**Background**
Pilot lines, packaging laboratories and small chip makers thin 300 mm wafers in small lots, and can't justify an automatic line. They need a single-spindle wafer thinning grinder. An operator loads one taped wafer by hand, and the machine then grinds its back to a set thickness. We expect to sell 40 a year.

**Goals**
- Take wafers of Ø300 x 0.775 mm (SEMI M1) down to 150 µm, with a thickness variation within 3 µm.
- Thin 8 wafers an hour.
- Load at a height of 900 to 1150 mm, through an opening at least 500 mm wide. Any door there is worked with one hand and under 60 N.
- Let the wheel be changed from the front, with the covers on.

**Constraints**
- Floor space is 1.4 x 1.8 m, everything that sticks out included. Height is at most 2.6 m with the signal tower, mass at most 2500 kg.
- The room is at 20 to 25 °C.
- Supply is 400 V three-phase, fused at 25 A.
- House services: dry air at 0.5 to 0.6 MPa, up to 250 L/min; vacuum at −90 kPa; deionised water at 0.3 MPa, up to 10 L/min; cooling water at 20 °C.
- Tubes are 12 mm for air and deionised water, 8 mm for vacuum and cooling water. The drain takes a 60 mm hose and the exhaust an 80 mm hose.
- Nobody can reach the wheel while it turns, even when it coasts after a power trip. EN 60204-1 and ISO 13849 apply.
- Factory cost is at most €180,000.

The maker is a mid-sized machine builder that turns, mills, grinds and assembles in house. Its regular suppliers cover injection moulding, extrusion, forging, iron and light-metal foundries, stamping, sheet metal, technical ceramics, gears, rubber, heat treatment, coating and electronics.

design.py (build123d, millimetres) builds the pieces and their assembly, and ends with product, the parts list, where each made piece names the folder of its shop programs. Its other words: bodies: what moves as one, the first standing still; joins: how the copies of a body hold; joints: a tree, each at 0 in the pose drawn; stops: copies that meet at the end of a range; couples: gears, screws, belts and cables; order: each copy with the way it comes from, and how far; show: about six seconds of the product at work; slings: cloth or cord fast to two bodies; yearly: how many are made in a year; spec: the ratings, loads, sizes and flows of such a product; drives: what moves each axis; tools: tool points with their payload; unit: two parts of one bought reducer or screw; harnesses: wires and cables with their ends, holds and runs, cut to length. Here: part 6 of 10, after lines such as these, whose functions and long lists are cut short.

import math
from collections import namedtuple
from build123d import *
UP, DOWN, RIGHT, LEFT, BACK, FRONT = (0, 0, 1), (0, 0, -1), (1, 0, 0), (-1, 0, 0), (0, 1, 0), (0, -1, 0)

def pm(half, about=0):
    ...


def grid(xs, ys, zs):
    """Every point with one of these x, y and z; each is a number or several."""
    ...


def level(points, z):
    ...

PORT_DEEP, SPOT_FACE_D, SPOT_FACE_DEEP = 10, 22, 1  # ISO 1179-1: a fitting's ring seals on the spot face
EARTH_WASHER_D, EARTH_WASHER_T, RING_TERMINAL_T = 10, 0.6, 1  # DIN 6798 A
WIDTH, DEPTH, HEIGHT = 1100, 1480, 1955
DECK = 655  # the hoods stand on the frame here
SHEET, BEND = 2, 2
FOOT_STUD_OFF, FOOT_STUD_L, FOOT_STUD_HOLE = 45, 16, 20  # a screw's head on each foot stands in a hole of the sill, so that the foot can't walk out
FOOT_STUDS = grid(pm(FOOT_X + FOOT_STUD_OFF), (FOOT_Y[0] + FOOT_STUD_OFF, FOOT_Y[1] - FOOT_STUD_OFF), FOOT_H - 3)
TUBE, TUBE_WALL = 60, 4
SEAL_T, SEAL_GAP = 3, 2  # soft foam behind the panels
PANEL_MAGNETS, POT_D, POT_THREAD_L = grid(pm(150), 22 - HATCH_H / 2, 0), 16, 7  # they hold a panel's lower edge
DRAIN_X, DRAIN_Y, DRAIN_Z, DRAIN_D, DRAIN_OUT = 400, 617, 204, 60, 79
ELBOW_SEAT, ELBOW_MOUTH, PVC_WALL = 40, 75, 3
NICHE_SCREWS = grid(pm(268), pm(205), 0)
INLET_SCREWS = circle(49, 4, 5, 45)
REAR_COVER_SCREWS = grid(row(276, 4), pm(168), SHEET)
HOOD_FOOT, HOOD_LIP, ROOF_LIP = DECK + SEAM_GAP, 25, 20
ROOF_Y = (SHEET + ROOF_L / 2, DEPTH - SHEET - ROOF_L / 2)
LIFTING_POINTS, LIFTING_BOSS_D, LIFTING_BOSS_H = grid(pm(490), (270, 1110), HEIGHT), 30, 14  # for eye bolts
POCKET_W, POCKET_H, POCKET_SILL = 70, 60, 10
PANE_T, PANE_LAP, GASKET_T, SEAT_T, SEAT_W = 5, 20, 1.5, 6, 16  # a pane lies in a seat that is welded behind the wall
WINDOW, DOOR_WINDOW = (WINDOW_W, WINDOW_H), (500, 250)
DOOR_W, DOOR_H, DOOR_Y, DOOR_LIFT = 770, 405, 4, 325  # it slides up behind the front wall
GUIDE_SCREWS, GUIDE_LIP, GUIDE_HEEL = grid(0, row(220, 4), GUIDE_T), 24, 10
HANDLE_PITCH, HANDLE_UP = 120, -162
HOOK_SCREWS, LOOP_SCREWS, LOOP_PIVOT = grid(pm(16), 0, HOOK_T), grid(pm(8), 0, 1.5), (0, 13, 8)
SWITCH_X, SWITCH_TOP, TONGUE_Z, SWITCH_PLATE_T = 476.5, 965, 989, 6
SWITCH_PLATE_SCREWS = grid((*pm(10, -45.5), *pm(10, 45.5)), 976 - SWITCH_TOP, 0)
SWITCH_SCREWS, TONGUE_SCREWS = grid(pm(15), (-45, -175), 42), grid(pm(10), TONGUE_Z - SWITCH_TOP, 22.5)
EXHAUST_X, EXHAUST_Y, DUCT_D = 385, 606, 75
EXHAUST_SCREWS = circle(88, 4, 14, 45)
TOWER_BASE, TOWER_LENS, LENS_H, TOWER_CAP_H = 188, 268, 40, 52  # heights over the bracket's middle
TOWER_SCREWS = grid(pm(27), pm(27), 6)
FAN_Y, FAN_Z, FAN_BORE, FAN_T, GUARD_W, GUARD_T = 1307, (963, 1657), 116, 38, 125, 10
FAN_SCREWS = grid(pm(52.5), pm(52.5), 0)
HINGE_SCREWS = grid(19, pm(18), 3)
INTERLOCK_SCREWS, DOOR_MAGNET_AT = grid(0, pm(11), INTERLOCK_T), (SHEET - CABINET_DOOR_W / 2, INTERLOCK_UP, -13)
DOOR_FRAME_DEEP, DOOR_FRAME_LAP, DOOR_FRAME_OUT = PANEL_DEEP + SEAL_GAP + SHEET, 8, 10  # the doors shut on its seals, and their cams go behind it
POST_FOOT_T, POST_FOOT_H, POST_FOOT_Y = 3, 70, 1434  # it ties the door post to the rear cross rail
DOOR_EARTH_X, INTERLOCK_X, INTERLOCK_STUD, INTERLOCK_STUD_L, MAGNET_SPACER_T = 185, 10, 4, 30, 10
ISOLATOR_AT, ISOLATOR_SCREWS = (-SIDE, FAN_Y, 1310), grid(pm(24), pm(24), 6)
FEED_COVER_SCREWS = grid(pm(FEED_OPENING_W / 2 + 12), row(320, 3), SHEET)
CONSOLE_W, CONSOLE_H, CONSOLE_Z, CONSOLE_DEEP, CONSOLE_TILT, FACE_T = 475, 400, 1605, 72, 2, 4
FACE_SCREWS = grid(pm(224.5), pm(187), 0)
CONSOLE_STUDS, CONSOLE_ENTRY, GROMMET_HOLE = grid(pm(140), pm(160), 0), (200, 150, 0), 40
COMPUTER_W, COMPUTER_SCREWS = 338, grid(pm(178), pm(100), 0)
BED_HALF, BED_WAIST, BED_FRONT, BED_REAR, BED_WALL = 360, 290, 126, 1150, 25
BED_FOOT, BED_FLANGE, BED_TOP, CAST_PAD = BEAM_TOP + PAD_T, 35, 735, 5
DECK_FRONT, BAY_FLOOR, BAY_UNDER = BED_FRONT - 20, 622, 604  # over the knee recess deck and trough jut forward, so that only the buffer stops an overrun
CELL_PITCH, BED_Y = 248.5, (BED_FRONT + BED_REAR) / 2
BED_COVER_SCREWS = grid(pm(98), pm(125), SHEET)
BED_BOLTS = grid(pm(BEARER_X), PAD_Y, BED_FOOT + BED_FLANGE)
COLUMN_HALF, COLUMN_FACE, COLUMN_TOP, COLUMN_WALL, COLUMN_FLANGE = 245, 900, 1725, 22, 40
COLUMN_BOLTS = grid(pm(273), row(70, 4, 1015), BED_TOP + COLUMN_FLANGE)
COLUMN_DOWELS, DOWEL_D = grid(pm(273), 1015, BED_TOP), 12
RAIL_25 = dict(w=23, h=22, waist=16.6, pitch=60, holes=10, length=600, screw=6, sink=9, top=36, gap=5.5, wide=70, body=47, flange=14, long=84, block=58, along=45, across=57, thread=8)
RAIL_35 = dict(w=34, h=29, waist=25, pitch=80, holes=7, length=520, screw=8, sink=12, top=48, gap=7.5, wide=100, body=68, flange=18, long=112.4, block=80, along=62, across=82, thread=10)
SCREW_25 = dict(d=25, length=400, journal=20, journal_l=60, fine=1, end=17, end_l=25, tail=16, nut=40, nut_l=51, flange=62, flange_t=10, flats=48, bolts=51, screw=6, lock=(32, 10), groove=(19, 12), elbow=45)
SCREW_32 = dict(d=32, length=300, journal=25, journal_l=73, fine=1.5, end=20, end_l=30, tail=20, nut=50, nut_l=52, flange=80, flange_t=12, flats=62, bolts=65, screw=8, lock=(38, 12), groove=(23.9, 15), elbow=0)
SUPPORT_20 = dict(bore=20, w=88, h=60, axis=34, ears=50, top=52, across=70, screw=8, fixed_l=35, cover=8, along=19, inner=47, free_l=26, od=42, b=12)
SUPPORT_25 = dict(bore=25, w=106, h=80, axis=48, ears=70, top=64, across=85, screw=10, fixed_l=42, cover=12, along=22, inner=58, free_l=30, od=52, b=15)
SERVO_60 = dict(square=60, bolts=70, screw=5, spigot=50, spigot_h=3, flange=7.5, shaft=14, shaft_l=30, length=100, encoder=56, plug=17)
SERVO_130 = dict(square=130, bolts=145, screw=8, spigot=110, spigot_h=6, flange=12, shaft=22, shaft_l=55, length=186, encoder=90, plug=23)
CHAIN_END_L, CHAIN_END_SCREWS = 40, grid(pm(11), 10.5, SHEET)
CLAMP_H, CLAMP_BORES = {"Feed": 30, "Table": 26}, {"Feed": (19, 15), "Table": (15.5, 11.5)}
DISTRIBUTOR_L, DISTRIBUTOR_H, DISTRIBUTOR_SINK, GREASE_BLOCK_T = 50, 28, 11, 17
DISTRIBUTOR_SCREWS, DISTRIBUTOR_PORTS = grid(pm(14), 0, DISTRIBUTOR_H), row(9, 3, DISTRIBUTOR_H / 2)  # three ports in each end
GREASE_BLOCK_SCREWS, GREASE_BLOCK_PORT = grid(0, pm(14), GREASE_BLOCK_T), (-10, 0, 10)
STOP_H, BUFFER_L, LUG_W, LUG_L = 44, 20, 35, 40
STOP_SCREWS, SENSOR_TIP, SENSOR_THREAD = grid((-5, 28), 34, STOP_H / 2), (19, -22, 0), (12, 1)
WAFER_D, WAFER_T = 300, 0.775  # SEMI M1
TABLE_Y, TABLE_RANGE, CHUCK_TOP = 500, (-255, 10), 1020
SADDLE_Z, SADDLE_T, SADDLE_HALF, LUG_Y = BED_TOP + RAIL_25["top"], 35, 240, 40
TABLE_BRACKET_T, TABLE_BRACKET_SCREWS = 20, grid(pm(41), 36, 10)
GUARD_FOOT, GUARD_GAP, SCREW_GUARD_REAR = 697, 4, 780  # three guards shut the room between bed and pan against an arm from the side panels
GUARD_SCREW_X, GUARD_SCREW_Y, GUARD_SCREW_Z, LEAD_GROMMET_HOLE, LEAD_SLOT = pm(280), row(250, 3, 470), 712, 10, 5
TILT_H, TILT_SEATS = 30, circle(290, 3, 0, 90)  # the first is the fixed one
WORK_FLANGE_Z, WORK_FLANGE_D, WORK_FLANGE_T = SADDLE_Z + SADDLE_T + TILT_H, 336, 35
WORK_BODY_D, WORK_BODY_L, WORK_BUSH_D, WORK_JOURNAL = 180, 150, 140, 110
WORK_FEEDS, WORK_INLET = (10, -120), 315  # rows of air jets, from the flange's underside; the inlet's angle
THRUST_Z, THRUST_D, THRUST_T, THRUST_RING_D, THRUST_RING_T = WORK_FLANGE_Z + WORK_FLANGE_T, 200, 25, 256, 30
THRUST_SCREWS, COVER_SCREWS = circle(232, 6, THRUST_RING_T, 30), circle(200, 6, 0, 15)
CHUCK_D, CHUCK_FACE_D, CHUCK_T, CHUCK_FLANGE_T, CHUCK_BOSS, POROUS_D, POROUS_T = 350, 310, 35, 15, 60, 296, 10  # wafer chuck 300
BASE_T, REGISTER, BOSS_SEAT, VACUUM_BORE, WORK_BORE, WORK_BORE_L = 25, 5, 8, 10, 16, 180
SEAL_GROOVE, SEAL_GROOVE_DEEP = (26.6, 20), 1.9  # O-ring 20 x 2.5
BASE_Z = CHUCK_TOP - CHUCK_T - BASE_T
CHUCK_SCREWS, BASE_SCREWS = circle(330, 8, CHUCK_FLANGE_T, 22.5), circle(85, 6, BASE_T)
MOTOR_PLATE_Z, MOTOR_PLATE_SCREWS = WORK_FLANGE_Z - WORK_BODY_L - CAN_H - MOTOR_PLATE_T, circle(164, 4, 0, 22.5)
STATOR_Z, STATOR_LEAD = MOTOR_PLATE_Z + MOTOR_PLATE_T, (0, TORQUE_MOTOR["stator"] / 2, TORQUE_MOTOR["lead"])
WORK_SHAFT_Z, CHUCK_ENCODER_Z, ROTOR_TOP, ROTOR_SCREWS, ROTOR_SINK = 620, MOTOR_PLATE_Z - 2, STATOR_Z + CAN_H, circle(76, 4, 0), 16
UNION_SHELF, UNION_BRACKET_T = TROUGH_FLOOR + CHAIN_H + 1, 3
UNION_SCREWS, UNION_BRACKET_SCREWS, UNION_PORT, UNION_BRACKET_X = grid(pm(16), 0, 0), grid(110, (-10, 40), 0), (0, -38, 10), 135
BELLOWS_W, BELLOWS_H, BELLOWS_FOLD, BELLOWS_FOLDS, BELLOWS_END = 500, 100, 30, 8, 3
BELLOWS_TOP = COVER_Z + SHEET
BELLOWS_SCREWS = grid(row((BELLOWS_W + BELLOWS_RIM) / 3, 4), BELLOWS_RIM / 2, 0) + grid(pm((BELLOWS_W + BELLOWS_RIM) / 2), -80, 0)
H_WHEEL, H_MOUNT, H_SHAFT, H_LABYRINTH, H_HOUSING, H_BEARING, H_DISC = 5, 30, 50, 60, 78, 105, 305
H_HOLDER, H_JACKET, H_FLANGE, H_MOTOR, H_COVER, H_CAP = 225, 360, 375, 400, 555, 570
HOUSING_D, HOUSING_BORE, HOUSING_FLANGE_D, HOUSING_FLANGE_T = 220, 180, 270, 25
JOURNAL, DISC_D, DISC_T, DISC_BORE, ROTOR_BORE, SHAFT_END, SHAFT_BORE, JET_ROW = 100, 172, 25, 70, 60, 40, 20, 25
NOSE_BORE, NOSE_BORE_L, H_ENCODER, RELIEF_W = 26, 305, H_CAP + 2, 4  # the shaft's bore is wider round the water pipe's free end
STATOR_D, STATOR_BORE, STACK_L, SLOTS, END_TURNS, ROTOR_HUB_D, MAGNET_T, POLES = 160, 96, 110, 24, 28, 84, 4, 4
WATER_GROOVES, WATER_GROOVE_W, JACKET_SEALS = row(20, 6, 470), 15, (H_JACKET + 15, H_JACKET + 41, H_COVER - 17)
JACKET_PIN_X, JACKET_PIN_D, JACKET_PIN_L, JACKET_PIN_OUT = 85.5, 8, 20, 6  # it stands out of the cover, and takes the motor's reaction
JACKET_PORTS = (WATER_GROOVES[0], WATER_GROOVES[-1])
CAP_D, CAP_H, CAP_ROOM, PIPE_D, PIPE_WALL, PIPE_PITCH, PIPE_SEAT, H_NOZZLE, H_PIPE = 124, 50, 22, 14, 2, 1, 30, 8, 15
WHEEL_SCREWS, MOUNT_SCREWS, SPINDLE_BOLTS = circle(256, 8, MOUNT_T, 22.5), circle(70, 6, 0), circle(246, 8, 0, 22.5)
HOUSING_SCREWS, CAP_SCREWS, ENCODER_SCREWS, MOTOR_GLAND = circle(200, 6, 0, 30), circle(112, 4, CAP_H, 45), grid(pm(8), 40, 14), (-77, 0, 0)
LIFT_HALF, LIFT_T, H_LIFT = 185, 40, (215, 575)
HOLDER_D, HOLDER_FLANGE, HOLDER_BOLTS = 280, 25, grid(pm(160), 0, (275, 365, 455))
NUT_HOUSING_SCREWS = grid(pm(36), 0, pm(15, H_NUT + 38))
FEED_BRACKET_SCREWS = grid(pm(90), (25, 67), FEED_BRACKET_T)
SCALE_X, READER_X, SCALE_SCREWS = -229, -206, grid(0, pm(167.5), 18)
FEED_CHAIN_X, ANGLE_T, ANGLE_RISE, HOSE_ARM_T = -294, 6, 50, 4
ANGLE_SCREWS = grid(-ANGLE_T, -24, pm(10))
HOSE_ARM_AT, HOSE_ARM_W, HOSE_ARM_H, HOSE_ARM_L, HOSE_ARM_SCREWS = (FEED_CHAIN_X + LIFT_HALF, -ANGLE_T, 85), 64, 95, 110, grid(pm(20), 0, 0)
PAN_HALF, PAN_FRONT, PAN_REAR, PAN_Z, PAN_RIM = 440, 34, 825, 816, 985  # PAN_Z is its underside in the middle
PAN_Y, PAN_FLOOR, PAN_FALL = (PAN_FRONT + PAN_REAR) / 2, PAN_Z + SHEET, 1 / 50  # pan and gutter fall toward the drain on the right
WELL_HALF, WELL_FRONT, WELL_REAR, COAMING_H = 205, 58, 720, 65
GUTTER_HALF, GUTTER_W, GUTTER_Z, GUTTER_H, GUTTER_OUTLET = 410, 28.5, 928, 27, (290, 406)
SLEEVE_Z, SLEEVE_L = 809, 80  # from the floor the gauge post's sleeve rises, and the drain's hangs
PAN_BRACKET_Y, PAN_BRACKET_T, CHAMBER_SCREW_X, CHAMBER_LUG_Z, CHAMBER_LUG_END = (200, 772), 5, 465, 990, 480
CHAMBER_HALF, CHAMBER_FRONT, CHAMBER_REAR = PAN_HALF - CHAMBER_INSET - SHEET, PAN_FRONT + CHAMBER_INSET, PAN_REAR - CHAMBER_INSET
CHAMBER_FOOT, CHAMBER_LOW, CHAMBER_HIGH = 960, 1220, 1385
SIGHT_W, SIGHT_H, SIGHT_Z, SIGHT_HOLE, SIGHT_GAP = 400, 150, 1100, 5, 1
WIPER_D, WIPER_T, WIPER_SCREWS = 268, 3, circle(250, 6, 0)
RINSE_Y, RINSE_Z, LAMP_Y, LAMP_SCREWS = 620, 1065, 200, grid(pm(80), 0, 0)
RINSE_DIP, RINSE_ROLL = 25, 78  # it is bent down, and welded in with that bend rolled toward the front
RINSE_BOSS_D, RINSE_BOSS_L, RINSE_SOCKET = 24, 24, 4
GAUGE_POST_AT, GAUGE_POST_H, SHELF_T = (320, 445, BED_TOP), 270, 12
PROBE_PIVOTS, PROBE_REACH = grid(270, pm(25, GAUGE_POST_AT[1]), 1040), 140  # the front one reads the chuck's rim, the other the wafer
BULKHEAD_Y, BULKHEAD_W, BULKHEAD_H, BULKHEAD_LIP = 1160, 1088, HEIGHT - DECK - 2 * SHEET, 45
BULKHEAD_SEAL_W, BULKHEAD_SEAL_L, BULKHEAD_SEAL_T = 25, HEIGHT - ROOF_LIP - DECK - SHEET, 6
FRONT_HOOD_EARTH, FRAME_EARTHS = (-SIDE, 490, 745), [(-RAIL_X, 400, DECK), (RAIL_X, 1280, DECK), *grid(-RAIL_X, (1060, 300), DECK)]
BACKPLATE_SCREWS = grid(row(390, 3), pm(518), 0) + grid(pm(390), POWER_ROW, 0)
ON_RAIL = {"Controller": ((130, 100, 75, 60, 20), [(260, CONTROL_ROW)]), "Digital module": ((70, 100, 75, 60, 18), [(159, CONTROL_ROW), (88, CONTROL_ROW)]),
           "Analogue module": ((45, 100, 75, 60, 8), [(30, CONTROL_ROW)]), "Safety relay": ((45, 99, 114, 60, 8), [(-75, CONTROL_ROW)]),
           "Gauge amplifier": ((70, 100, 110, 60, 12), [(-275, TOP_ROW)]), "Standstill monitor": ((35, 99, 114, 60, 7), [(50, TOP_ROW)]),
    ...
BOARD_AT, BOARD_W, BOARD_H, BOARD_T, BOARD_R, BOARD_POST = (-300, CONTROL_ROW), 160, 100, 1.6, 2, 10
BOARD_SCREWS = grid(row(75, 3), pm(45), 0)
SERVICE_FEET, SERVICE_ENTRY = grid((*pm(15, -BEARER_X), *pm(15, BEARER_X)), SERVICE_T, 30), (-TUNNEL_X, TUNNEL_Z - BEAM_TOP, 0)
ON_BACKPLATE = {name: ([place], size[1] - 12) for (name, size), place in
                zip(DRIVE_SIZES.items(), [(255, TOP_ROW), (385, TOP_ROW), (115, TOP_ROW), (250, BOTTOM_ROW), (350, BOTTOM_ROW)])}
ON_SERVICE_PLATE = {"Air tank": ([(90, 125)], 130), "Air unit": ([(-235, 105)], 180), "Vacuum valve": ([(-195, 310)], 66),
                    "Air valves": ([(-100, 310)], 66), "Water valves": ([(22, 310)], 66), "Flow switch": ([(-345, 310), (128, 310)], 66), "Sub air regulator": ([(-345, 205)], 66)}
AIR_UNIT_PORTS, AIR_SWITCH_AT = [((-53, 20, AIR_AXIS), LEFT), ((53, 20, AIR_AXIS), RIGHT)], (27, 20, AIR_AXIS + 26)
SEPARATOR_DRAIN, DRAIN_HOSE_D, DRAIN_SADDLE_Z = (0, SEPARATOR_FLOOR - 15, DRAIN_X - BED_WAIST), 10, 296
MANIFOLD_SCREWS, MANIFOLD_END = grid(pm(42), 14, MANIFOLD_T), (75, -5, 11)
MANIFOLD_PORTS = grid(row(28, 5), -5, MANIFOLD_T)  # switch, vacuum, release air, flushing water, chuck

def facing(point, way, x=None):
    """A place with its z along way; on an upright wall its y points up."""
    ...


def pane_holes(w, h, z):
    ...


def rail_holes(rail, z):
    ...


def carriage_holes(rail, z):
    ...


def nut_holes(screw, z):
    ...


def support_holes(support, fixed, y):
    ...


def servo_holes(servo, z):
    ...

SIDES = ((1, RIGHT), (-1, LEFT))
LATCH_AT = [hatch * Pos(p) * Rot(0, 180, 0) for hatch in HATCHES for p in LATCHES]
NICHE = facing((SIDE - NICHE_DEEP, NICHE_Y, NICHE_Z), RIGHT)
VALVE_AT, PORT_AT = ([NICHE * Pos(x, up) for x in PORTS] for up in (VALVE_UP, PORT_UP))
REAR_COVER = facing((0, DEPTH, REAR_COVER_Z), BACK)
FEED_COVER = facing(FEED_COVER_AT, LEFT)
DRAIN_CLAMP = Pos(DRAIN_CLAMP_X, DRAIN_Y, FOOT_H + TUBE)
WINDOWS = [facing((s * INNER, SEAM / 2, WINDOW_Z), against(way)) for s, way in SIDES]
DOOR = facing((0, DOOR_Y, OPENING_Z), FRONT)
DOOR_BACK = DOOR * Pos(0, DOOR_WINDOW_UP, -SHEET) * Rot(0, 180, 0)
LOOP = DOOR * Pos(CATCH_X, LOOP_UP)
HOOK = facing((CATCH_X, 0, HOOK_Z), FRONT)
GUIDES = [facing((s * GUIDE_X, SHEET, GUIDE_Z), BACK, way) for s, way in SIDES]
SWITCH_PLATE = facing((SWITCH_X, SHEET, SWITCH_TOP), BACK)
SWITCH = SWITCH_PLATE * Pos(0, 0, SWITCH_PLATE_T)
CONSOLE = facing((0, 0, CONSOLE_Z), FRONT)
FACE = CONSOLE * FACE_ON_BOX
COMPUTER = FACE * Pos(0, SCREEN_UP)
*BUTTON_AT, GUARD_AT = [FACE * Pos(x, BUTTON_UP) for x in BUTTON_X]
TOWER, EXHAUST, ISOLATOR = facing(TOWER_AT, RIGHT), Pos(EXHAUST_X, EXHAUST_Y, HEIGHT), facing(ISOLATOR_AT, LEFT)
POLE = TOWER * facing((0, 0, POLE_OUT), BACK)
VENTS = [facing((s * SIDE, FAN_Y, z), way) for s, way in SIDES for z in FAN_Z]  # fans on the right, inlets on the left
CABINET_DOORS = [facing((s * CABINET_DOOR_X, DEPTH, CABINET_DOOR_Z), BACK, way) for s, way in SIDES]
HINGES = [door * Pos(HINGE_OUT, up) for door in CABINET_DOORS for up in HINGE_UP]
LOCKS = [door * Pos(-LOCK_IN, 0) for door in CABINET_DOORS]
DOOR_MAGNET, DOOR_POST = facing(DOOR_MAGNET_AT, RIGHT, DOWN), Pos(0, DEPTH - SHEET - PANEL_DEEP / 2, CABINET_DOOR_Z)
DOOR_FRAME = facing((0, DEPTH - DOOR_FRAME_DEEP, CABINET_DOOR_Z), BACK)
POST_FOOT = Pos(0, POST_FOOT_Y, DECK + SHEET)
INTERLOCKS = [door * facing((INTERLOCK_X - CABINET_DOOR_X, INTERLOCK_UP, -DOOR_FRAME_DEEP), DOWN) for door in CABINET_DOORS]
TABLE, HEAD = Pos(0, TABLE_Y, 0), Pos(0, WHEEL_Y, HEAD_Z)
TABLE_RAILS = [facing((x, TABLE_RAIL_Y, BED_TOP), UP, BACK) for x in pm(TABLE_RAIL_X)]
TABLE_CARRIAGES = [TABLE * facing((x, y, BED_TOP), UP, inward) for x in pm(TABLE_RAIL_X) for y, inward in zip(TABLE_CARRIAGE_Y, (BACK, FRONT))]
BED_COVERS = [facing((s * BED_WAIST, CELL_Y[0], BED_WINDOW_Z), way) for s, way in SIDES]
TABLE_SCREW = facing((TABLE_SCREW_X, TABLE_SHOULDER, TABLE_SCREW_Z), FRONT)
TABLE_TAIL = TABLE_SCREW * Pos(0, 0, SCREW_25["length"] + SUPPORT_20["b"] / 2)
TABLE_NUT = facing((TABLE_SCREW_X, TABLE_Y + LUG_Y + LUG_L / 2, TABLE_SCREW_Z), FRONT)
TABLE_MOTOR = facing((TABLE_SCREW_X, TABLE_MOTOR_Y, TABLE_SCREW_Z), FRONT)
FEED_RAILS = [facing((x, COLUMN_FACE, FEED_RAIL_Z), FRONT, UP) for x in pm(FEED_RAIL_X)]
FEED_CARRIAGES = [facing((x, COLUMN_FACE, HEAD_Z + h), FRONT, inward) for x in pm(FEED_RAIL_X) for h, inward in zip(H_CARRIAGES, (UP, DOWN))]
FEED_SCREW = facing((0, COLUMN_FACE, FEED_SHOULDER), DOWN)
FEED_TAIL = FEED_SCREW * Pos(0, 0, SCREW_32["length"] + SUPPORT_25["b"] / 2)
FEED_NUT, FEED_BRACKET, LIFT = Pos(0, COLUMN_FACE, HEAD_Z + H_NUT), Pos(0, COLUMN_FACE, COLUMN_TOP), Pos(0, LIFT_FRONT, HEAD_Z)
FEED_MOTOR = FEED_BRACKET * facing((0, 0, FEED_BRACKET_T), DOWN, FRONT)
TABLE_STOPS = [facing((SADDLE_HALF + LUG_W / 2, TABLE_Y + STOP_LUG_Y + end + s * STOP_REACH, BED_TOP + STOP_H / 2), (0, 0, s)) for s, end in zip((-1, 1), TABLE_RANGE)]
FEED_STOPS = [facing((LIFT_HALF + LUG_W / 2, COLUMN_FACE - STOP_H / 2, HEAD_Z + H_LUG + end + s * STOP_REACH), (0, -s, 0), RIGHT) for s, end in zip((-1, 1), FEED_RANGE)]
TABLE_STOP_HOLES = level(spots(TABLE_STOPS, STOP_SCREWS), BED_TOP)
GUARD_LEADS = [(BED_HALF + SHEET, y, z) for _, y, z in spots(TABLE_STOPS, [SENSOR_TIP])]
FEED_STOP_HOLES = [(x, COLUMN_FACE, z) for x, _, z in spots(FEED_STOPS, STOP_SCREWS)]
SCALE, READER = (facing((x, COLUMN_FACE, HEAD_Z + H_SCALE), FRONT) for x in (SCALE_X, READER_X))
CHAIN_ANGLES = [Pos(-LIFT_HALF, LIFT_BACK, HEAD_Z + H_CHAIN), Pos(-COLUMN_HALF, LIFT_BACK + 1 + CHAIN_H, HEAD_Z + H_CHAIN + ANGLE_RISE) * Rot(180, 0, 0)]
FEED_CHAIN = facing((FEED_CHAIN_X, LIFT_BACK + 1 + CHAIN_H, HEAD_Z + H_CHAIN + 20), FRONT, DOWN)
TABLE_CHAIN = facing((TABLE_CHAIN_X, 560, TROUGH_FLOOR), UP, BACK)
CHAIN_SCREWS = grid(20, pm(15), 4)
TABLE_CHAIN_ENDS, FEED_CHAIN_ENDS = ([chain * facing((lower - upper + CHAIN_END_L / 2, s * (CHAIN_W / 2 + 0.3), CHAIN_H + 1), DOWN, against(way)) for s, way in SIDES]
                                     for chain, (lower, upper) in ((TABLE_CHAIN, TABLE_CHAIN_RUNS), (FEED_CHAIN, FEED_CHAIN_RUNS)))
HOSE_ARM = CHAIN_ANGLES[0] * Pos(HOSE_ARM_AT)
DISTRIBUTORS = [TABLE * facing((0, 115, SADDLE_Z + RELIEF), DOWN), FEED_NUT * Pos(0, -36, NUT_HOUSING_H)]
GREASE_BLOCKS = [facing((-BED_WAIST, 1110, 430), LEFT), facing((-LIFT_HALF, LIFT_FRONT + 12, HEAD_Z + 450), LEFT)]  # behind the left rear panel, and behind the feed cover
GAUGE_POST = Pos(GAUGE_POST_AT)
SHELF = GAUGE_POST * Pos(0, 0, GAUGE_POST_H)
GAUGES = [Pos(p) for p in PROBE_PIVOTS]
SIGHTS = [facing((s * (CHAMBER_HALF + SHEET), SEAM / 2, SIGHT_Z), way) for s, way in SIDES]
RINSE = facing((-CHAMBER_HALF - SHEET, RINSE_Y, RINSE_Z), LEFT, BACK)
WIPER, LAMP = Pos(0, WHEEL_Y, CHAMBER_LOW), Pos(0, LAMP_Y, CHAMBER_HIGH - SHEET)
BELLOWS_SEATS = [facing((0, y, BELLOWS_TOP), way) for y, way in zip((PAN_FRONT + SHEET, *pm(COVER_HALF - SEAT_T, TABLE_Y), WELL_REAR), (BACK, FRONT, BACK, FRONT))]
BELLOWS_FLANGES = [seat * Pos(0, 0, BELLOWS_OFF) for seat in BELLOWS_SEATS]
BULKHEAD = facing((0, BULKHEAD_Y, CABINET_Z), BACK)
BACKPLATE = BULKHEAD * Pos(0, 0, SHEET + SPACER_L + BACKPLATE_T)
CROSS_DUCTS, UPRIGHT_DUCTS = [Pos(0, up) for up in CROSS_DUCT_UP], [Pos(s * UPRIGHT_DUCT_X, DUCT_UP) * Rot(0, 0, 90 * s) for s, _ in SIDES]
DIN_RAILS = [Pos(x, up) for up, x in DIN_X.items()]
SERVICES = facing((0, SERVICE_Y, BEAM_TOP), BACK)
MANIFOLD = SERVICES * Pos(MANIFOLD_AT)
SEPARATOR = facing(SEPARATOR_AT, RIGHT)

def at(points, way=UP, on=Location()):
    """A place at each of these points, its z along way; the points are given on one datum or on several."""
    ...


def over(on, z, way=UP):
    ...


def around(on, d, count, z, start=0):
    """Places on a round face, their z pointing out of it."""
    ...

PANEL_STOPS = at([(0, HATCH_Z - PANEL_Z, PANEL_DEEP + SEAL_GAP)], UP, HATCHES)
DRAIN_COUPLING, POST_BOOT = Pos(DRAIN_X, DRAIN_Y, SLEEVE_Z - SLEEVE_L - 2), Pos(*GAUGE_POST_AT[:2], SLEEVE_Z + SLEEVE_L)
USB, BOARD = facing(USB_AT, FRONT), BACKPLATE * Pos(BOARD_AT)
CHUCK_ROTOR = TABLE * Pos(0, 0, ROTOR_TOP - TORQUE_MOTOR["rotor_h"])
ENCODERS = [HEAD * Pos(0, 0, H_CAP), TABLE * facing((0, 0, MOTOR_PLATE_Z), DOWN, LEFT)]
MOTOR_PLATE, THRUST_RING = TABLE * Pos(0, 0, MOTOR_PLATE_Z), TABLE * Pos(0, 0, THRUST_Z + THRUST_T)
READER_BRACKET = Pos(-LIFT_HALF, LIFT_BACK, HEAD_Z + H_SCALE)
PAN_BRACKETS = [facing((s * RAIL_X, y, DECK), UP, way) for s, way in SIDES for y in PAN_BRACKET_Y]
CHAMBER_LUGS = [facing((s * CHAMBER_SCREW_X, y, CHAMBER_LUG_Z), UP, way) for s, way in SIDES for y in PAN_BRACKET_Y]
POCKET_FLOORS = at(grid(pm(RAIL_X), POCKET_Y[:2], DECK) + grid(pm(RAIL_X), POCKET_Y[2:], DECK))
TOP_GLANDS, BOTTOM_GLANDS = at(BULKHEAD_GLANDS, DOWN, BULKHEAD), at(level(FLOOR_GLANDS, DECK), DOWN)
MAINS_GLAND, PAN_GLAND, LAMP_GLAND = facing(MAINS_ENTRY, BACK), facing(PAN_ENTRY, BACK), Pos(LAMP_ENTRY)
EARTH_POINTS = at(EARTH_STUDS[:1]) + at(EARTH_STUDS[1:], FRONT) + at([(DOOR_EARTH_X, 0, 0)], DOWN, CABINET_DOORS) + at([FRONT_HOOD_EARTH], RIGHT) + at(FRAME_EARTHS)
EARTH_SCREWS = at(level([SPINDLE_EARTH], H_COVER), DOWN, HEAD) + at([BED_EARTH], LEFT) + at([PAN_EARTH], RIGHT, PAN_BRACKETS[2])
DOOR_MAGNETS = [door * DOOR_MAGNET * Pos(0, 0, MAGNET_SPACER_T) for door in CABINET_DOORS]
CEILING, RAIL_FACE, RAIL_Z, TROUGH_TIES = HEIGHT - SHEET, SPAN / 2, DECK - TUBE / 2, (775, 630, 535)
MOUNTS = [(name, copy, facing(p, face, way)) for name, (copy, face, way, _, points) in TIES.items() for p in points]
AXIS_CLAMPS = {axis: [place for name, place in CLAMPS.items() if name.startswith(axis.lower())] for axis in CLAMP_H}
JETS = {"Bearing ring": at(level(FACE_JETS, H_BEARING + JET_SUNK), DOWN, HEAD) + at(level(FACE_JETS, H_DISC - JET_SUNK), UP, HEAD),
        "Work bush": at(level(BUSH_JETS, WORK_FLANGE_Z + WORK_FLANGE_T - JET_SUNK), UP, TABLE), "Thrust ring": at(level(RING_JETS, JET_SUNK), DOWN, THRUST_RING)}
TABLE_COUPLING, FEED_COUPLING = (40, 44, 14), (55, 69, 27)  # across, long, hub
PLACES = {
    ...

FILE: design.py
    "Vacuum port nut": PORT_AT[1:2],
    "Air port": PORT_AT[2:4],
    "Air port nut": PORT_AT[2:4],
    "Water inlet": PORT_AT[4:],
    "Panel nut": over(LOCKS + [USB], -SHEET, DOWN) + over(BUTTON_AT + [GUARD_AT], -FACE_T, DOWN),
    # Hoods
    "Front hood": [Pos(0, 0, HOOD_FOOT)],
    "Rear hood": [Pos(0, DEPTH, HOOD_FOOT)],
    "Feed cover": [FEED_COVER],
    "Front roof": [Pos(0, ROOF_Y[0], HEIGHT)],
    "Rear roof": [Pos(0, ROOF_Y[1], HEIGHT)],
    "Lifting boss": at(level(LIFTING_POINTS, CEILING), DOWN),
    "Pocket": [floor * facing((-s * TUBE / 2, 0, POCKET_SILL + (POCKET_H + SHEET) / 2), way) for floor in POCKET_FLOORS for s, way in SIDES if s * floor.position.X > 0],
    "Pocket floor": POCKET_FLOORS,
    "Window seat": WINDOWS,
    "Window gasket": WINDOWS,
    "Side pane": over(WINDOWS, SEAT_T - PANE_T),
    "Window frame": over(WINDOWS, SEAT_T),
    "Usb socket": [USB],
    "Usb shell": [USB],
    "Exhaust stub": [EXHAUST],
    "Tower bracket": [TOWER],
    "Tower pole": [TOWER],
    "Green lens": over(POLE, TOWER_LENS),
    "Yellow lens": over(POLE, TOWER_LENS + LENS_H),
    "Red lens": over(POLE, TOWER_LENS + 2 * LENS_H),
    "Tower cap": over(POLE, TOWER_LENS + 3 * LENS_H),
    "Fan guard": VENTS + over(VENTS[:2], -SHEET - FAN_T, DOWN),
    "Filter mat": VENTS[2:],
    "Fan frame": over(VENTS[:2], -SHEET, DOWN),
    "Fan rotor": over(VENTS[:2], -SHEET, DOWN),
    # Loading door
    "Loading door": [DOOR],
    "Door pane seat": [DOOR_BACK],
    "Door pane gasket": [DOOR_BACK],
    "Door pane": over(DOOR_BACK, SEAT_T - PANE_T),
    "Door pane frame": over(DOOR_BACK, SEAT_T),
    "Guide seat": GUIDES,
    "Door guide": GUIDES,
    "Guide screw": at(GUIDE_SCREWS, UP, GUIDES),
    "Door handle": [DOOR * Pos(0, HANDLE_UP)],
    "Door hook": [HOOK],
    "Loop plate": [LOOP],
    "Door loop": [LOOP * Pos(LOOP_PIVOT)],
    "Tongue bracket": [Pos(SWITCH_X, DOOR_Y + SHEET, TONGUE_Z)],
    "Switch plate": [SWITCH_PLATE],
    "Door switch": [SWITCH],
    "Switch tongue": [SWITCH],
    # Console
    "Console box": [CONSOLE],
    "Console stud": at(level(CONSOLE_STUDS, -SHEET), UP, CONSOLE),
    "Console nut": at(level(CONSOLE_STUDS, SHEET), UP, CONSOLE),
    "Console lug": at(level(FACE_SCREWS, -FACE_T), UP, FACE),
    "Console face": [FACE],
    "Touch computer": [COMPUTER],
    "Touch screen": [COMPUTER],
    "Button body": BUTTON_AT,
    "Red button": BUTTON_AT[:1],
    "Green button": BUTTON_AT[1:],
    "Stop guard": [GUARD_AT],
    "Stop body": over(GUARD_AT, 2),
    "Stop contacts": over(GUARD_AT, 2),
    "Stop head": over(GUARD_AT, 2),
    "Grommet": [CONSOLE * Pos(CONSOLE_ENTRY)],
    # Rear doors and isolator
    "Door post": [DOOR_POST],
    "Door frame": [DOOR_FRAME],
    "Door seal": over(CABINET_DOORS, SHEET - DOOR_FRAME_DEEP),
    "Post foot": [POST_FOOT],
    "Interlock switch": INTERLOCKS,
    "Interlock magnet": DOOR_MAGNETS,
    "Interlock stud": at(level(INTERLOCK_SCREWS, -MAGNET_SPACER_T - SHEET), UP, DOOR_MAGNETS) + at(level(INTERLOCK_SCREWS, -SHEET), UP, INTERLOCKS),
    "Interlock nut": at(INTERLOCK_SCREWS, UP, DOOR_MAGNETS + INTERLOCKS),
    "Cabinet door": CABINET_DOORS,
    "Hinge fixed leaf": HINGES,
    "Hinge door leaf": HINGES,
    "Lock housing": LOCKS,
    "Lock plug": LOCKS,
    "Lock cam": over(LOCKS, -DOOR_FRAME_DEEP),
    "Isolator body": [ISOLATOR],
    "Isolator plate": [ISOLATOR],
    "Isolator knob": [ISOLATOR],
    # Bed, column and end stops
    "Bed": [Pos(0, BED_Y, BED_FOOT)],
    "Column": [Pos(0, COLUMN_FACE, BED_TOP)],
    "Column dowel": at(level(COLUMN_DOWELS, BED_TOP - 24)),
    "Stop block": TABLE_STOPS + FEED_STOPS,
    "Buffer": over(TABLE_STOPS + FEED_STOPS, 0, FRONT),
    "Limit sensor": at([SENSOR_TIP], RIGHT, TABLE_STOPS + FEED_STOPS),
    # Table slide
    "Table rail": TABLE_RAILS,
    "Table carriage": TABLE_CARRIAGES,
    "Saddle": over(TABLE, SADDLE_Z),
    "Table ball screw": [TABLE_SCREW],
    "Table ball nut": [TABLE_NUT],
    "Table fixed support": [TABLE_SCREW],
    "Table fixed bearing": [TABLE_SCREW],
    "Table lock nut": over(TABLE_SCREW, -SUPPORT_20["inner"], DOWN),
    "Table free support": [TABLE_TAIL],
    "Table free bearing": [TABLE_TAIL],
    "Table circlip": over(TABLE_TAIL, SUPPORT_20["b"] / 2),
    "Table coupling": over(TABLE_SCREW, TABLE_COUPLING[2] - SCREW_25["journal_l"] - SCREW_25["end_l"], DOWN),
    "Table motor bracket": [TABLE_MOTOR],
    "Table motor case": [TABLE_MOTOR * Rot(0, 0, 90)],
    "Table motor shaft": [TABLE_MOTOR],
    "Screw guard": [Pos(-BED_HALF - SHEET, BED_FRONT, GUARD_FOOT)],
    "Buffer guard": [Pos(BED_HALF, BED_FRONT, GUARD_FOOT)],
    "Front guard": [Pos(0, DECK_FRONT, GUARD_FOOT)],
    "Lead grommet": at(GUARD_LEADS, RIGHT),
    "Bed cover": BED_COVERS,
    "Table chain": [TABLE_CHAIN],
    "Table cover": over(TABLE, BELLOWS_TOP),
    "Cover collar": over(TABLE, BELLOWS_TOP),
    "Front bellows": BELLOWS_FLANGES[:1],
    "Rear bellows": BELLOWS_FLANGES[2:3],
    "Bellows flange": BELLOWS_FLANGES,
    "Bellows seat": BELLOWS_SEATS,
    "Bellows gasket": over(BELLOWS_FLANGES, -SEAL_T),
    # Work spindle and chuck
    "Tilt post": at(level(TILT_SEATS[:1], SADDLE_Z + SADDLE_T), UP, TABLE),
    "Tilt screw": at(level(TILT_SEATS[1:], SADDLE_Z + SADDLE_T), UP, TABLE),
    "Tilt spring": at(level(TILT_SEATS[1:], SADDLE_Z + SADDLE_T), UP, TABLE),
    "Tilt grommet": at(level(TILT_SEATS[1:], BELLOWS_TOP), UP, TABLE),
    "Work housing": over(TABLE, WORK_FLANGE_Z),
    "Work bush": over(TABLE, WORK_FLANGE_Z),
    "Work shaft": over(TABLE, WORK_SHAFT_Z),
    "Thrust spacer": over(TABLE, THRUST_Z),
    "Thrust ring": [THRUST_RING],
    "Chuck base": over(TABLE, BASE_Z),
    "Chuck seal": over(TABLE, (BASE_Z + REGISTER + SEAL_GROOVE_DEEP / 2, BASE_Z + BASE_T - BOSS_SEAT - SEAL_GROOVE_DEEP / 2)),
    "Chuck frame": over(TABLE, CHUCK_TOP - CHUCK_T),
    "Porous plate": over(TABLE, CHUCK_TOP - POROUS_T),
    "Wafer": over(TABLE, CHUCK_TOP),
    "Chuck motor plate": [MOTOR_PLATE],
    "Stator can": over(TABLE, STATOR_Z),
    "Chuck stator": over(TABLE, STATOR_Z),
    "Chuck rotor": [CHUCK_ROTOR],
    "Union bracket": over(TABLE, UNION_SHELF),
    "Union body": over(TABLE, UNION_SHELF + UNION_BRACKET_T),
    "Union rotor": over(TABLE, WORK_SHAFT_Z),
    # Feed slide
    "Feed rail": FEED_RAILS,
    "Feed carriage": FEED_CARRIAGES,
    "Lift plate": over(LIFT, H_LIFT[0]),
    "Nut housing": [FEED_NUT],
    "Feed ball screw": [FEED_SCREW],
    "Feed ball nut": [FEED_NUT],
    "Feed fixed support": [FEED_SCREW],
    "Feed fixed bearing": [FEED_SCREW],
    "Feed lock nut": over(FEED_SCREW, -SUPPORT_25["inner"], DOWN),
    "Feed free support": [FEED_TAIL],
    "Feed free bearing": [FEED_TAIL],
    "Feed circlip": over(FEED_TAIL, SUPPORT_25["b"] / 2),
    "Feed coupling": over(FEED_SCREW, FEED_COUPLING[2] - SCREW_32["journal_l"] - SCREW_32["end_l"], DOWN),
    "Feed motor bracket": [FEED_BRACKET],
    "Feed motor case": [FEED_MOTOR],
    "Feed motor shaft": [FEED_MOTOR],
    "Scale": [SCALE],
    "Scale reader": [READER],
    "Reader bracket": [READER_BRACKET],
    "Chain angle": CHAIN_ANGLES,
    "Feed chain": [FEED_CHAIN],
    "Chain end": TABLE_CHAIN_ENDS + FEED_CHAIN_ENDS,
    "Hose arm": [HOSE_ARM],
    **{f"{axis} line clamp": places for axis, places in AXIS_CLAMPS.items()},
    # Greasing
    "Grease block": GREASE_BLOCKS,
    "Grease distributor": DISTRIBUTORS,
    # Wheel spindle
    "Spindle holder": over(HEAD, H_HOLDER),
    "Spindle housing": over(HEAD, H_HOUSING),
    "Bearing ring": over(HEAD, H_BEARING),
    "Thrust jet": [place for places in JETS.values() for place in places],
    "Wheel shaft": over(HEAD, H_SHAFT),
    "Thrust disc": over(HEAD, H_DISC),
    "Spindle lock nut": over(HEAD, H_DISC + DISC_T),
    "Labyrinth cap": over(HEAD, H_LABYRINTH),
    "Water jacket": over(HEAD, H_JACKET),
    "Jacket seal": over(HEAD, JACKET_SEALS),
    "Stator core": over(HEAD, H_MOTOR),
    "Stator winding": over(HEAD, H_MOTOR),
    "Rotor hub": over(HEAD, H_MOTOR),
    "Rotor magnet": [HEAD * Pos(0, 0, H_MOTOR) * Rot(0, 0, 360 * k / POLES) for k in range(POLES)],
    "Rotor band": over(HEAD, H_MOTOR),
    "Spindle cover": over(HEAD, H_COVER),
    "Jacket pin": at([(JACKET_PIN_X, 0, H_COVER - JACKET_PIN_OUT)], UP, HEAD),
    "Motor gland": at(level([MOTOR_GLAND], H_CAP), UP, HEAD),
    "Encoder ring": over(ENCODERS, H_ENCODER - H_CAP),
    "Encoder head": ENCODERS,
    "Water cap": over(HEAD, H_CAP),
    "Water pipe": over(HEAD, H_PIPE),
    "Wheel nozzle": over(HEAD, H_NOZZLE),
    "Wheel mount": over(HEAD, H_MOUNT),
    "Wheel ring": over(HEAD, H_WHEEL),
    "Wheel segment": [HEAD],
    "Spindle fitting": (around(HEAD, HOUSING_FLANGE_D - 2 * SPOT_FACE_DEEP, 1, H_FLANGE + HOUSING_FLANGE_T / 2, 180)
                        + at(grid(SPOT_FACE_DEEP - HOUSING_D / 2, 0, JACKET_PORTS), LEFT, HEAD) + over(HEAD, H_CAP + CAP_H)),
    "Work elbow": [place * Rot(0, 0, -90) for place in around(TABLE, WORK_BODY_D - 2 * SPOT_FACE_DEEP, 1, WORK_FLANGE_Z + WORK_FEEDS[1], WORK_INLET)],
    # Wet chamber, drain and gauge
    "Pan": [Pos(0, PAN_Y, PAN_Z)],
    "Pan front": [Pos(0, PAN_FRONT, PAN_Z)],
    "Pan back": [Pos(0, PAN_REAR - SHEET, PAN_Z)],
    "Right coaming": [Pos(0, WELL_REAR, PAN_FLOOR)],
    "Left coaming": [Pos(0, WELL_REAR, PAN_FLOOR)],
    "Dam": BELLOWS_SEATS[3:],
    "Drip gutter": [Pos(0, PAN_FRONT, GUTTER_Z)],
    "Gutter lip": [Pos(0, PAN_FRONT - GUTTER_W - SHEET, GUTTER_Z)],
    "Pan sleeve": at(level([GAUGE_POST_AT], SLEEVE_Z) + [(DRAIN_X, DRAIN_Y, SLEEVE_Z - SLEEVE_L)]),
    "Pan bracket": PAN_BRACKETS,
    "Chamber roof": [Pos(0, 0, CHAMBER_FOOT)],
    "Right chamber side": [Pos(CHAMBER_HALF, 0, CHAMBER_FOOT)],
    "Left chamber side": [Pos(-CHAMBER_HALF - SHEET, 0, CHAMBER_FOOT)],
    "Mouth collar": [Pos(0, CHAMBER_FRONT, PAN_RIM + SHEET)],
    "Chamber lug": CHAMBER_LUGS,
    "Chamber washer": over(CHAMBER_LUGS, PAN_BRACKET_T),
    "Rinse pipe": [Pos(-CHAMBER_HALF - SHEET - RINSE_SOCKET, RINSE_Y, RINSE_Z) * Rot(-RINSE_ROLL, 0, 0)],
    "Rinse boss": [RINSE],
    "Rinse elbow": over(RINSE, RINSE_BOSS_L),
    "Sight gasket": SIGHTS,
    "Sight pane": over(SIGHTS, SIGHT_GAP),
    "Duct collar": [Pos(EXHAUST_X, EXHAUST_Y, CHAMBER_LOW)],
    "Mist duct": [Pos(EXHAUST_X, EXHAUST_Y, CHAMBER_LOW + 2)],
    "Spindle wiper": [WIPER],
    "Wiper ring": over(WIPER, WIPER_T),
    "Chamber lamp": [LAMP],
    "Drain coupling": [DRAIN_COUPLING],
    "Hose clip": over(DRAIN_COUPLING, pm(22)) + over(POST_BOOT, -8),
    "Drain pipe": [Pos(DRAIN_X, DRAIN_Y, DRAIN_Z + ELBOW_SEAT)],
    "Drain elbow": [Pos(DRAIN_X, DRAIN_Y, DRAIN_Z)],
    "Drain saddle": at([(DRAIN_X, DRAIN_Y, DRAIN_SADDLE_Z)], FRONT),
    "Drain stub": at([(DRAIN_X + ELBOW_SEAT, DRAIN_Y, DRAIN_Z)], RIGHT),
    "Drain clamp": [DRAIN_CLAMP],
    "Gauge post": [GAUGE_POST],
    "Post boot": [POST_BOOT],
    "Boot clip": over(POST_BOOT, 23),
    "Gauge shelf": [SHELF],
    "Gauge case": GAUGES,
    "Gauge rocker": GAUGES,
    "Probe finger": at([(-30, 0, 0)], LEFT, GAUGES),
    "Probe tip": [Pos(x - PROBE_REACH, y, CHUCK_TOP + high) for (x, y, _), high in zip(PROBE_PIVOTS, (0, WAFER_T))],
    "Probe nut": at([(-PROBE_REACH, 0, 3)], UP, GAUGES),
    # Electrical cabinet
    "Cabinet floor": [Pos(0, BULKHEAD_Y, DECK)],
    "Bulkhead": [BULKHEAD],
    "Bulkhead seal": [facing((s * BULKHEAD_W / 2, BULKHEAD_Y + BULKHEAD_LIP / 2, DECK + SHEET + BULKHEAD_SEAL_L / 2), way) for s, way in SIDES],
    "Backplate spacer": at(level(BACKPLATE_SCREWS, SHEET), UP, BULKHEAD),
    "Backplate": [BACKPLATE],
    "Cross duct": [BACKPLATE * duct for duct in CROSS_DUCTS],
    "Cross duct lid": [BACKPLATE * duct for duct in CROSS_DUCTS],
    "Upright duct": [BACKPLATE * duct for duct in UPRIGHT_DUCTS],
    "Upright duct lid": [BACKPLATE * duct for duct in UPRIGHT_DUCTS],
    "Din rail": [BACKPLATE * rail for rail in DIN_RAILS],
    **{name: at(level(points, 0), UP, BACKPLATE) for name, (points, _) in ON_BACKPLATE.items()},
    **{name: at(level(points, 0), UP, BACKPLATE) for name, (_, points) in ON_RAIL.items()},
    "Board post": at(BOARD_SCREWS, UP, BOARD),
    "Interface board": over(BOARD, BOARD_POST),
    "Large gland": TOP_GLANDS[:3] + BOTTOM_GLANDS[:1] + [MAINS_GLAND],
    "Medium gland": [TOP_GLANDS[3], *BOTTOM_GLANDS[1:5], PAN_GLAND],
    "Small gland": TOP_GLANDS[4:] + BOTTOM_GLANDS[5:],
    "Gland nut": over(TOP_GLANDS + BOTTOM_GLANDS + [MAINS_GLAND, PAN_GLAND], -SHEET, DOWN),
    "Lamp gland": [LAMP_GLAND],
    "Lamp gland nut": over(LAMP_GLAND, -SHEET, DOWN),
    "Earth stud": EARTH_POINTS[:-len(FRAME_EARTHS)],
    "Frame stud": at(FRAME_EARTHS),
    "Earth washer": over(EARTH_POINTS, SHEET) + EARTH_SCREWS,
    "Earth nut": over(EARTH_POINTS, SHEET + EARTH_WASHER_T + RING_TERMINAL_T),
    "Tie mount": [place for _, _, place in MOUNTS],
    # Air, water and vacuum
    "Service plate": [SERVICES],
    "Water separator": [SEPARATOR],
    **{name: at(level(points, 0), UP, SERVICES) for name, (points, _) in ON_SERVICE_PLATE.items()},
    "Chuck manifold": [MANIFOLD],
    "Manifold fitting": at([MANIFOLD_PORTS[1], *MANIFOLD_PORTS[3:]], UP, MANIFOLD),
    "Release check valve": at([MANIFOLD_PORTS[2]], UP, MANIFOLD),
    "Manifold plug": at([MANIFOLD_END], RIGHT, MANIFOLD),
    "Pressure switch": at([AIR_SWITCH_AT], UP, SERVICES * Pos(ON_SERVICE_PLATE["Air unit"][0][0])) + at(MANIFOLD_PORTS[:1], UP, MANIFOLD),

    "Service grommet": [SERVICES * Pos(SERVICE_ENTRY)],
}


def rail_screws(rail, on):
    return at(rail_holes(rail, rail["h"] - rail["sink"]), UP, on)


def support_screws(support, fixed, free):
    ears = support["ears"] - support["axis"]
    return at(support_holes(support, True, ears), BACK, fixed) + at(support_holes(support, False, ears), BACK, free)


CAP, BUTTON, SUNK, GRUB = "ISO4762", "ISO7380", "ISO10642", "ISO4026"
SCREWS = {  # standard, size, length, places
    "Foot screw": (CAP, 12, FOOT_STUD_L, at(FOOT_STUDS)),
    "Latch screw": (BUTTON, 4, 10, at([(0, -15, -18.5)], DOWN, LATCH_AT)),
    "Panel magnet screw": (BUTTON, 4, 8, at(level(PANEL_MAGNETS, SHEET), UP, PANEL_STOPS)),
    "Rear cover screw": (BUTTON, 4, 6, at(REAR_COVER_SCREWS, UP, REAR_COVER)),
    "Feed cover screw": (BUTTON, 4, 6, at(FEED_COVER_SCREWS, UP, FEED_COVER)),
    "Utility plate screw": (BUTTON, 4, 6, at(NICHE_SCREWS, UP, NICHE)),
    "Inlet screw": (BUTTON, 3, 10, at(INLET_SCREWS, UP, PORT_AT[4])),
    "Hood screw": (SUNK, 8, 25, over(POCKET_FLOORS, POCKET_SILL)),
    "Exhaust screw": (CAP, 4, 14, at(level(EXHAUST_SCREWS, 9), UP, EXHAUST)),
    "Tower screw": (BUTTON, 4, 10, at(TOWER_SCREWS, UP, TOWER)),
    "Fan screw": (SUNK, 4, 16, at(level(FAN_SCREWS, GUARD_T), UP, PLACES["Fan guard"])),
    "Window screw": (BUTTON, 4, 6, at(pane_holes(*WINDOW, SEAT_T + SHEET), UP, WINDOWS)),
    "Door pane screw": (BUTTON, 4, 6, at(pane_holes(*DOOR_WINDOW, SEAT_T + SHEET), UP, DOOR_BACK)),
    "Handle screw": (BUTTON, 5, 12, at(grid(pm(HANDLE_PITCH / 2), HANDLE_UP, -SHEET), DOWN, DOOR)),
    "Catch screw": (BUTTON, 3, 5, at(LOOP_SCREWS, UP, LOOP)),
    "Hook screw": (BUTTON, 3, 4, at(HOOK_SCREWS, UP, HOOK)),
    "Switch plate screw": (BUTTON, 3, 8, at(level(SWITCH_PLATE_SCREWS, -SHEET), DOWN, SWITCH_PLATE)),
    "Switch screw": (CAP, 5, 40, at(level(SWITCH_SCREWS, 35), UP, SWITCH)),
    "Tongue screw": (BUTTON, 4, 10, at(TONGUE_SCREWS, UP, SWITCH)),
    "Console screw": (SUNK, 4, 10, at(FACE_SCREWS, UP, FACE)),
    "Computer screw": (BUTTON, 4, 10, at(level(COMPUTER_SCREWS, -FACE_T), DOWN, COMPUTER)),
    "Hinge screw": (BUTTON, 4, 8, at([(-x, y, z) for x, y, z in HINGE_SCREWS], UP, HINGES) + at(HINGE_SCREWS, UP, HINGES)),
    "Cam screw": (BUTTON, 6, 10, over(PLACES["Lock cam"], -3, DOWN)),
    "Post foot screw": (CAP, 6, 20, over(POST_FOOT, POST_FOOT_T)),
    "Lifting plug": (GRUB, 10, 12, at(LIFTING_POINTS)),
    "Isolator screw": (SUNK, 4, 16, at(ISOLATOR_SCREWS, UP, ISOLATOR)),
    "Bed bolt": (CAP, 16, 55, at(BED_BOLTS)),
    "Column bolt": (CAP, 16, 70, at(COLUMN_BOLTS)),
    "Stop block screw": (CAP, 8, 60, over(at(TABLE_STOP_HOLES) + at(FEED_STOP_HOLES, FRONT), STOP_H)),
    "Table rail screw": (CAP, 6, 25, rail_screws(RAIL_25, TABLE_RAILS)),
    "Saddle screw": (CAP, 8, 35, at(carriage_holes(RAIL_25, RAIL_25["top"] + SADDLE_T - 12), UP, TABLE_CARRIAGES)),
    "Table nut screw": (CAP, 6, 25, at(nut_holes(SCREW_25, -SCREW_25["flange_t"]), DOWN, TABLE_NUT)),
    "Table support screw": (CAP, 8, 65, support_screws(SUPPORT_20, TABLE_SCREW, TABLE_TAIL)),
    "Table bracket screw": (CAP, 8, 70, at([(x, y - 15, z) for x, y, z in TABLE_BRACKET_SCREWS], BACK, TABLE_MOTOR)),
    "Table motor screw": (CAP, 5, 20, at(servo_holes(SERVO_60, -SERVO_60["flange"]), DOWN, TABLE_MOTOR)),
    "Guard screw": (BUTTON, 6, 12, [place for s, way in SIDES for place in at(grid(s * (BED_HALF + SHEET), GUARD_SCREW_Y, GUARD_SCREW_Z), way)]
                    + at(grid(GUARD_SCREW_X, DECK_FRONT - SHEET, GUARD_SCREW_Z), FRONT)),
    "Bed cover screw": (BUTTON, 6, 12, at(BED_COVER_SCREWS, UP, BED_COVERS)),
    "Chain screw": (BUTTON, 6, 12, at(CHAIN_SCREWS, UP, [TABLE_CHAIN, FEED_CHAIN])),
    "Chain end screw": (BUTTON, 5, 8, at(CHAIN_END_SCREWS, UP, PLACES["Chain end"])),
    "Line clamp screw": (CAP, 5, 35, [head for axis, places in AXIS_CLAMPS.items() for head in over(places, CLAMP_H[axis])]),
    "Grease block screw": (CAP, 4, 25, at(GREASE_BLOCK_SCREWS, UP, GREASE_BLOCKS)),
    "Distributor screw": (CAP, 4, 25, at(level(DISTRIBUTOR_SCREWS, DISTRIBUTOR_H - DISTRIBUTOR_SINK), UP, DISTRIBUTORS)),
    "Earth screw": (BUTTON, 5, 10, over(EARTH_SCREWS, EARTH_WASHER_T + RING_TERMINAL_T)),
    "Table cover screw": (BUTTON, 5, 10, at(level(COVER_SCREWS, BELLOWS_TOP), UP, TABLE)),
    "Bellows screw": (CAP, 5, 10, at(level(BELLOWS_SCREWS, BELLOWS_END), UP, BELLOWS_FLANGES)),
    "Tilt bolt": (CAP, 12, 90, at(level(TILT_SEATS[:1], THRUST_Z), UP, TABLE)),
    "Thrust ring screw": (CAP, 8, 70, at(level(THRUST_SCREWS, THRUST_RING_T - 10), UP, THRUST_RING)),
    "Gallery plug": (GRUB, 6, 8, around(THRUST_RING, THRUST_RING_D - 1, 6, 10)),
    "Housing plug": (GRUB, 10, 10, around(TABLE, WORK_FLANGE_D - 1, 1, WORK_FLANGE_Z + WORK_FEEDS[0])),
    "Chuck base screw": (CAP, 8, 25, at(level(BASE_SCREWS, BASE_Z + BASE_T - 9), UP, TABLE)),
    "Chuck screw": (CAP, 6, 25, at(level(CHUCK_SCREWS, BASE_Z + BASE_T + CHUCK_FLANGE_T), UP, TABLE)),
    "Motor plate screw": (CAP, 6, 65, at(MOTOR_PLATE_SCREWS, DOWN, MOTOR_PLATE)),
    "Rotor screw": (CAP, 6, 35, at(level(ROTOR_SCREWS, ROTOR_SINK), DOWN, CHUCK_ROTOR)),
    "Union bracket screw": (CAP, 6, 12, at(level(UNION_BRACKET_SCREWS, -UNION_BRACKET_T), DOWN, MOTOR_PLATE)),
    "Union screw": (CAP, 5, 12, at(level(UNION_SCREWS, UNION_SHELF), DOWN, TABLE)),
    "Feed rail screw": (CAP, 8, 35, rail_screws(RAIL_35, FEED_RAILS)),
    "Lift plate screw": (CAP, 10, 45, at(carriage_holes(RAIL_35, RAIL_35["top"] + LIFT_T - 11), UP, FEED_CARRIAGES)),
    "Nut housing screw": (CAP, 8, 45, at([(x, 10, h) for x, _, h in NUT_HOUSING_SCREWS], FRONT, LIFT)),
    "Feed nut screw": (CAP, 8, 25, at(nut_holes(SCREW_32, -SCREW_32["flange_t"]), DOWN, FEED_NUT)),
    "Feed support screw": (CAP, 10, 90, support_screws(SUPPORT_25, FEED_SCREW, FEED_TAIL)),
    "Feed bracket screw": (CAP, 10, 35, at(FEED_BRACKET_SCREWS, UP, FEED_BRACKET)),
    "Feed motor screw": (CAP, 8, 30, at(servo_holes(SERVO_130, -SERVO_130["flange"]), DOWN, FEED_MOTOR)),
    "Scale screw": (CAP, 4, 25, at(SCALE_SCREWS, UP, SCALE)),
    "Reader screw": (CAP, 4, 16, at(grid(0, pm(20), 26), UP, READER)),
    "Reader bracket screw": (CAP, 5, 20, at(grid(-10, -LIFT_T / 2, pm(8)), LEFT, READER_BRACKET)),
    "Chain angle screw": (CAP, 6, 16, at(ANGLE_SCREWS, LEFT, CHAIN_ANGLES)),
    "Hose arm screw": (BUTTON, 5, 10, over(at(HOSE_ARM_SCREWS, FRONT, HOSE_ARM), HOSE_ARM_T)),
    "Holder bolt": (CAP, 12, 60, at([(x, -HOLDER_FLANGE, h) for x, _, h in HOLDER_BOLTS], FRONT, LIFT)),
    "Spindle bolt": (CAP, 10, 45, at(level(SPINDLE_BOLTS, H_FLANGE + HOUSING_FLANGE_T), UP, HEAD)),
    "Labyrinth screw": (CAP, 6, 20, at(level(HOUSING_SCREWS, H_LABYRINTH + 8), DOWN, HEAD)),
    "Spindle cover screw": (CAP, 6, 20, at(level(HOUSING_SCREWS, H_CAP - 6.5), UP, HEAD)),
    "Encoder screw": (CAP, 3, 20, at(ENCODER_SCREWS, UP, ENCODERS)),
    "Water cap screw": (CAP, 5, 60, at(CAP_SCREWS, UP, over(HEAD, H_CAP))),
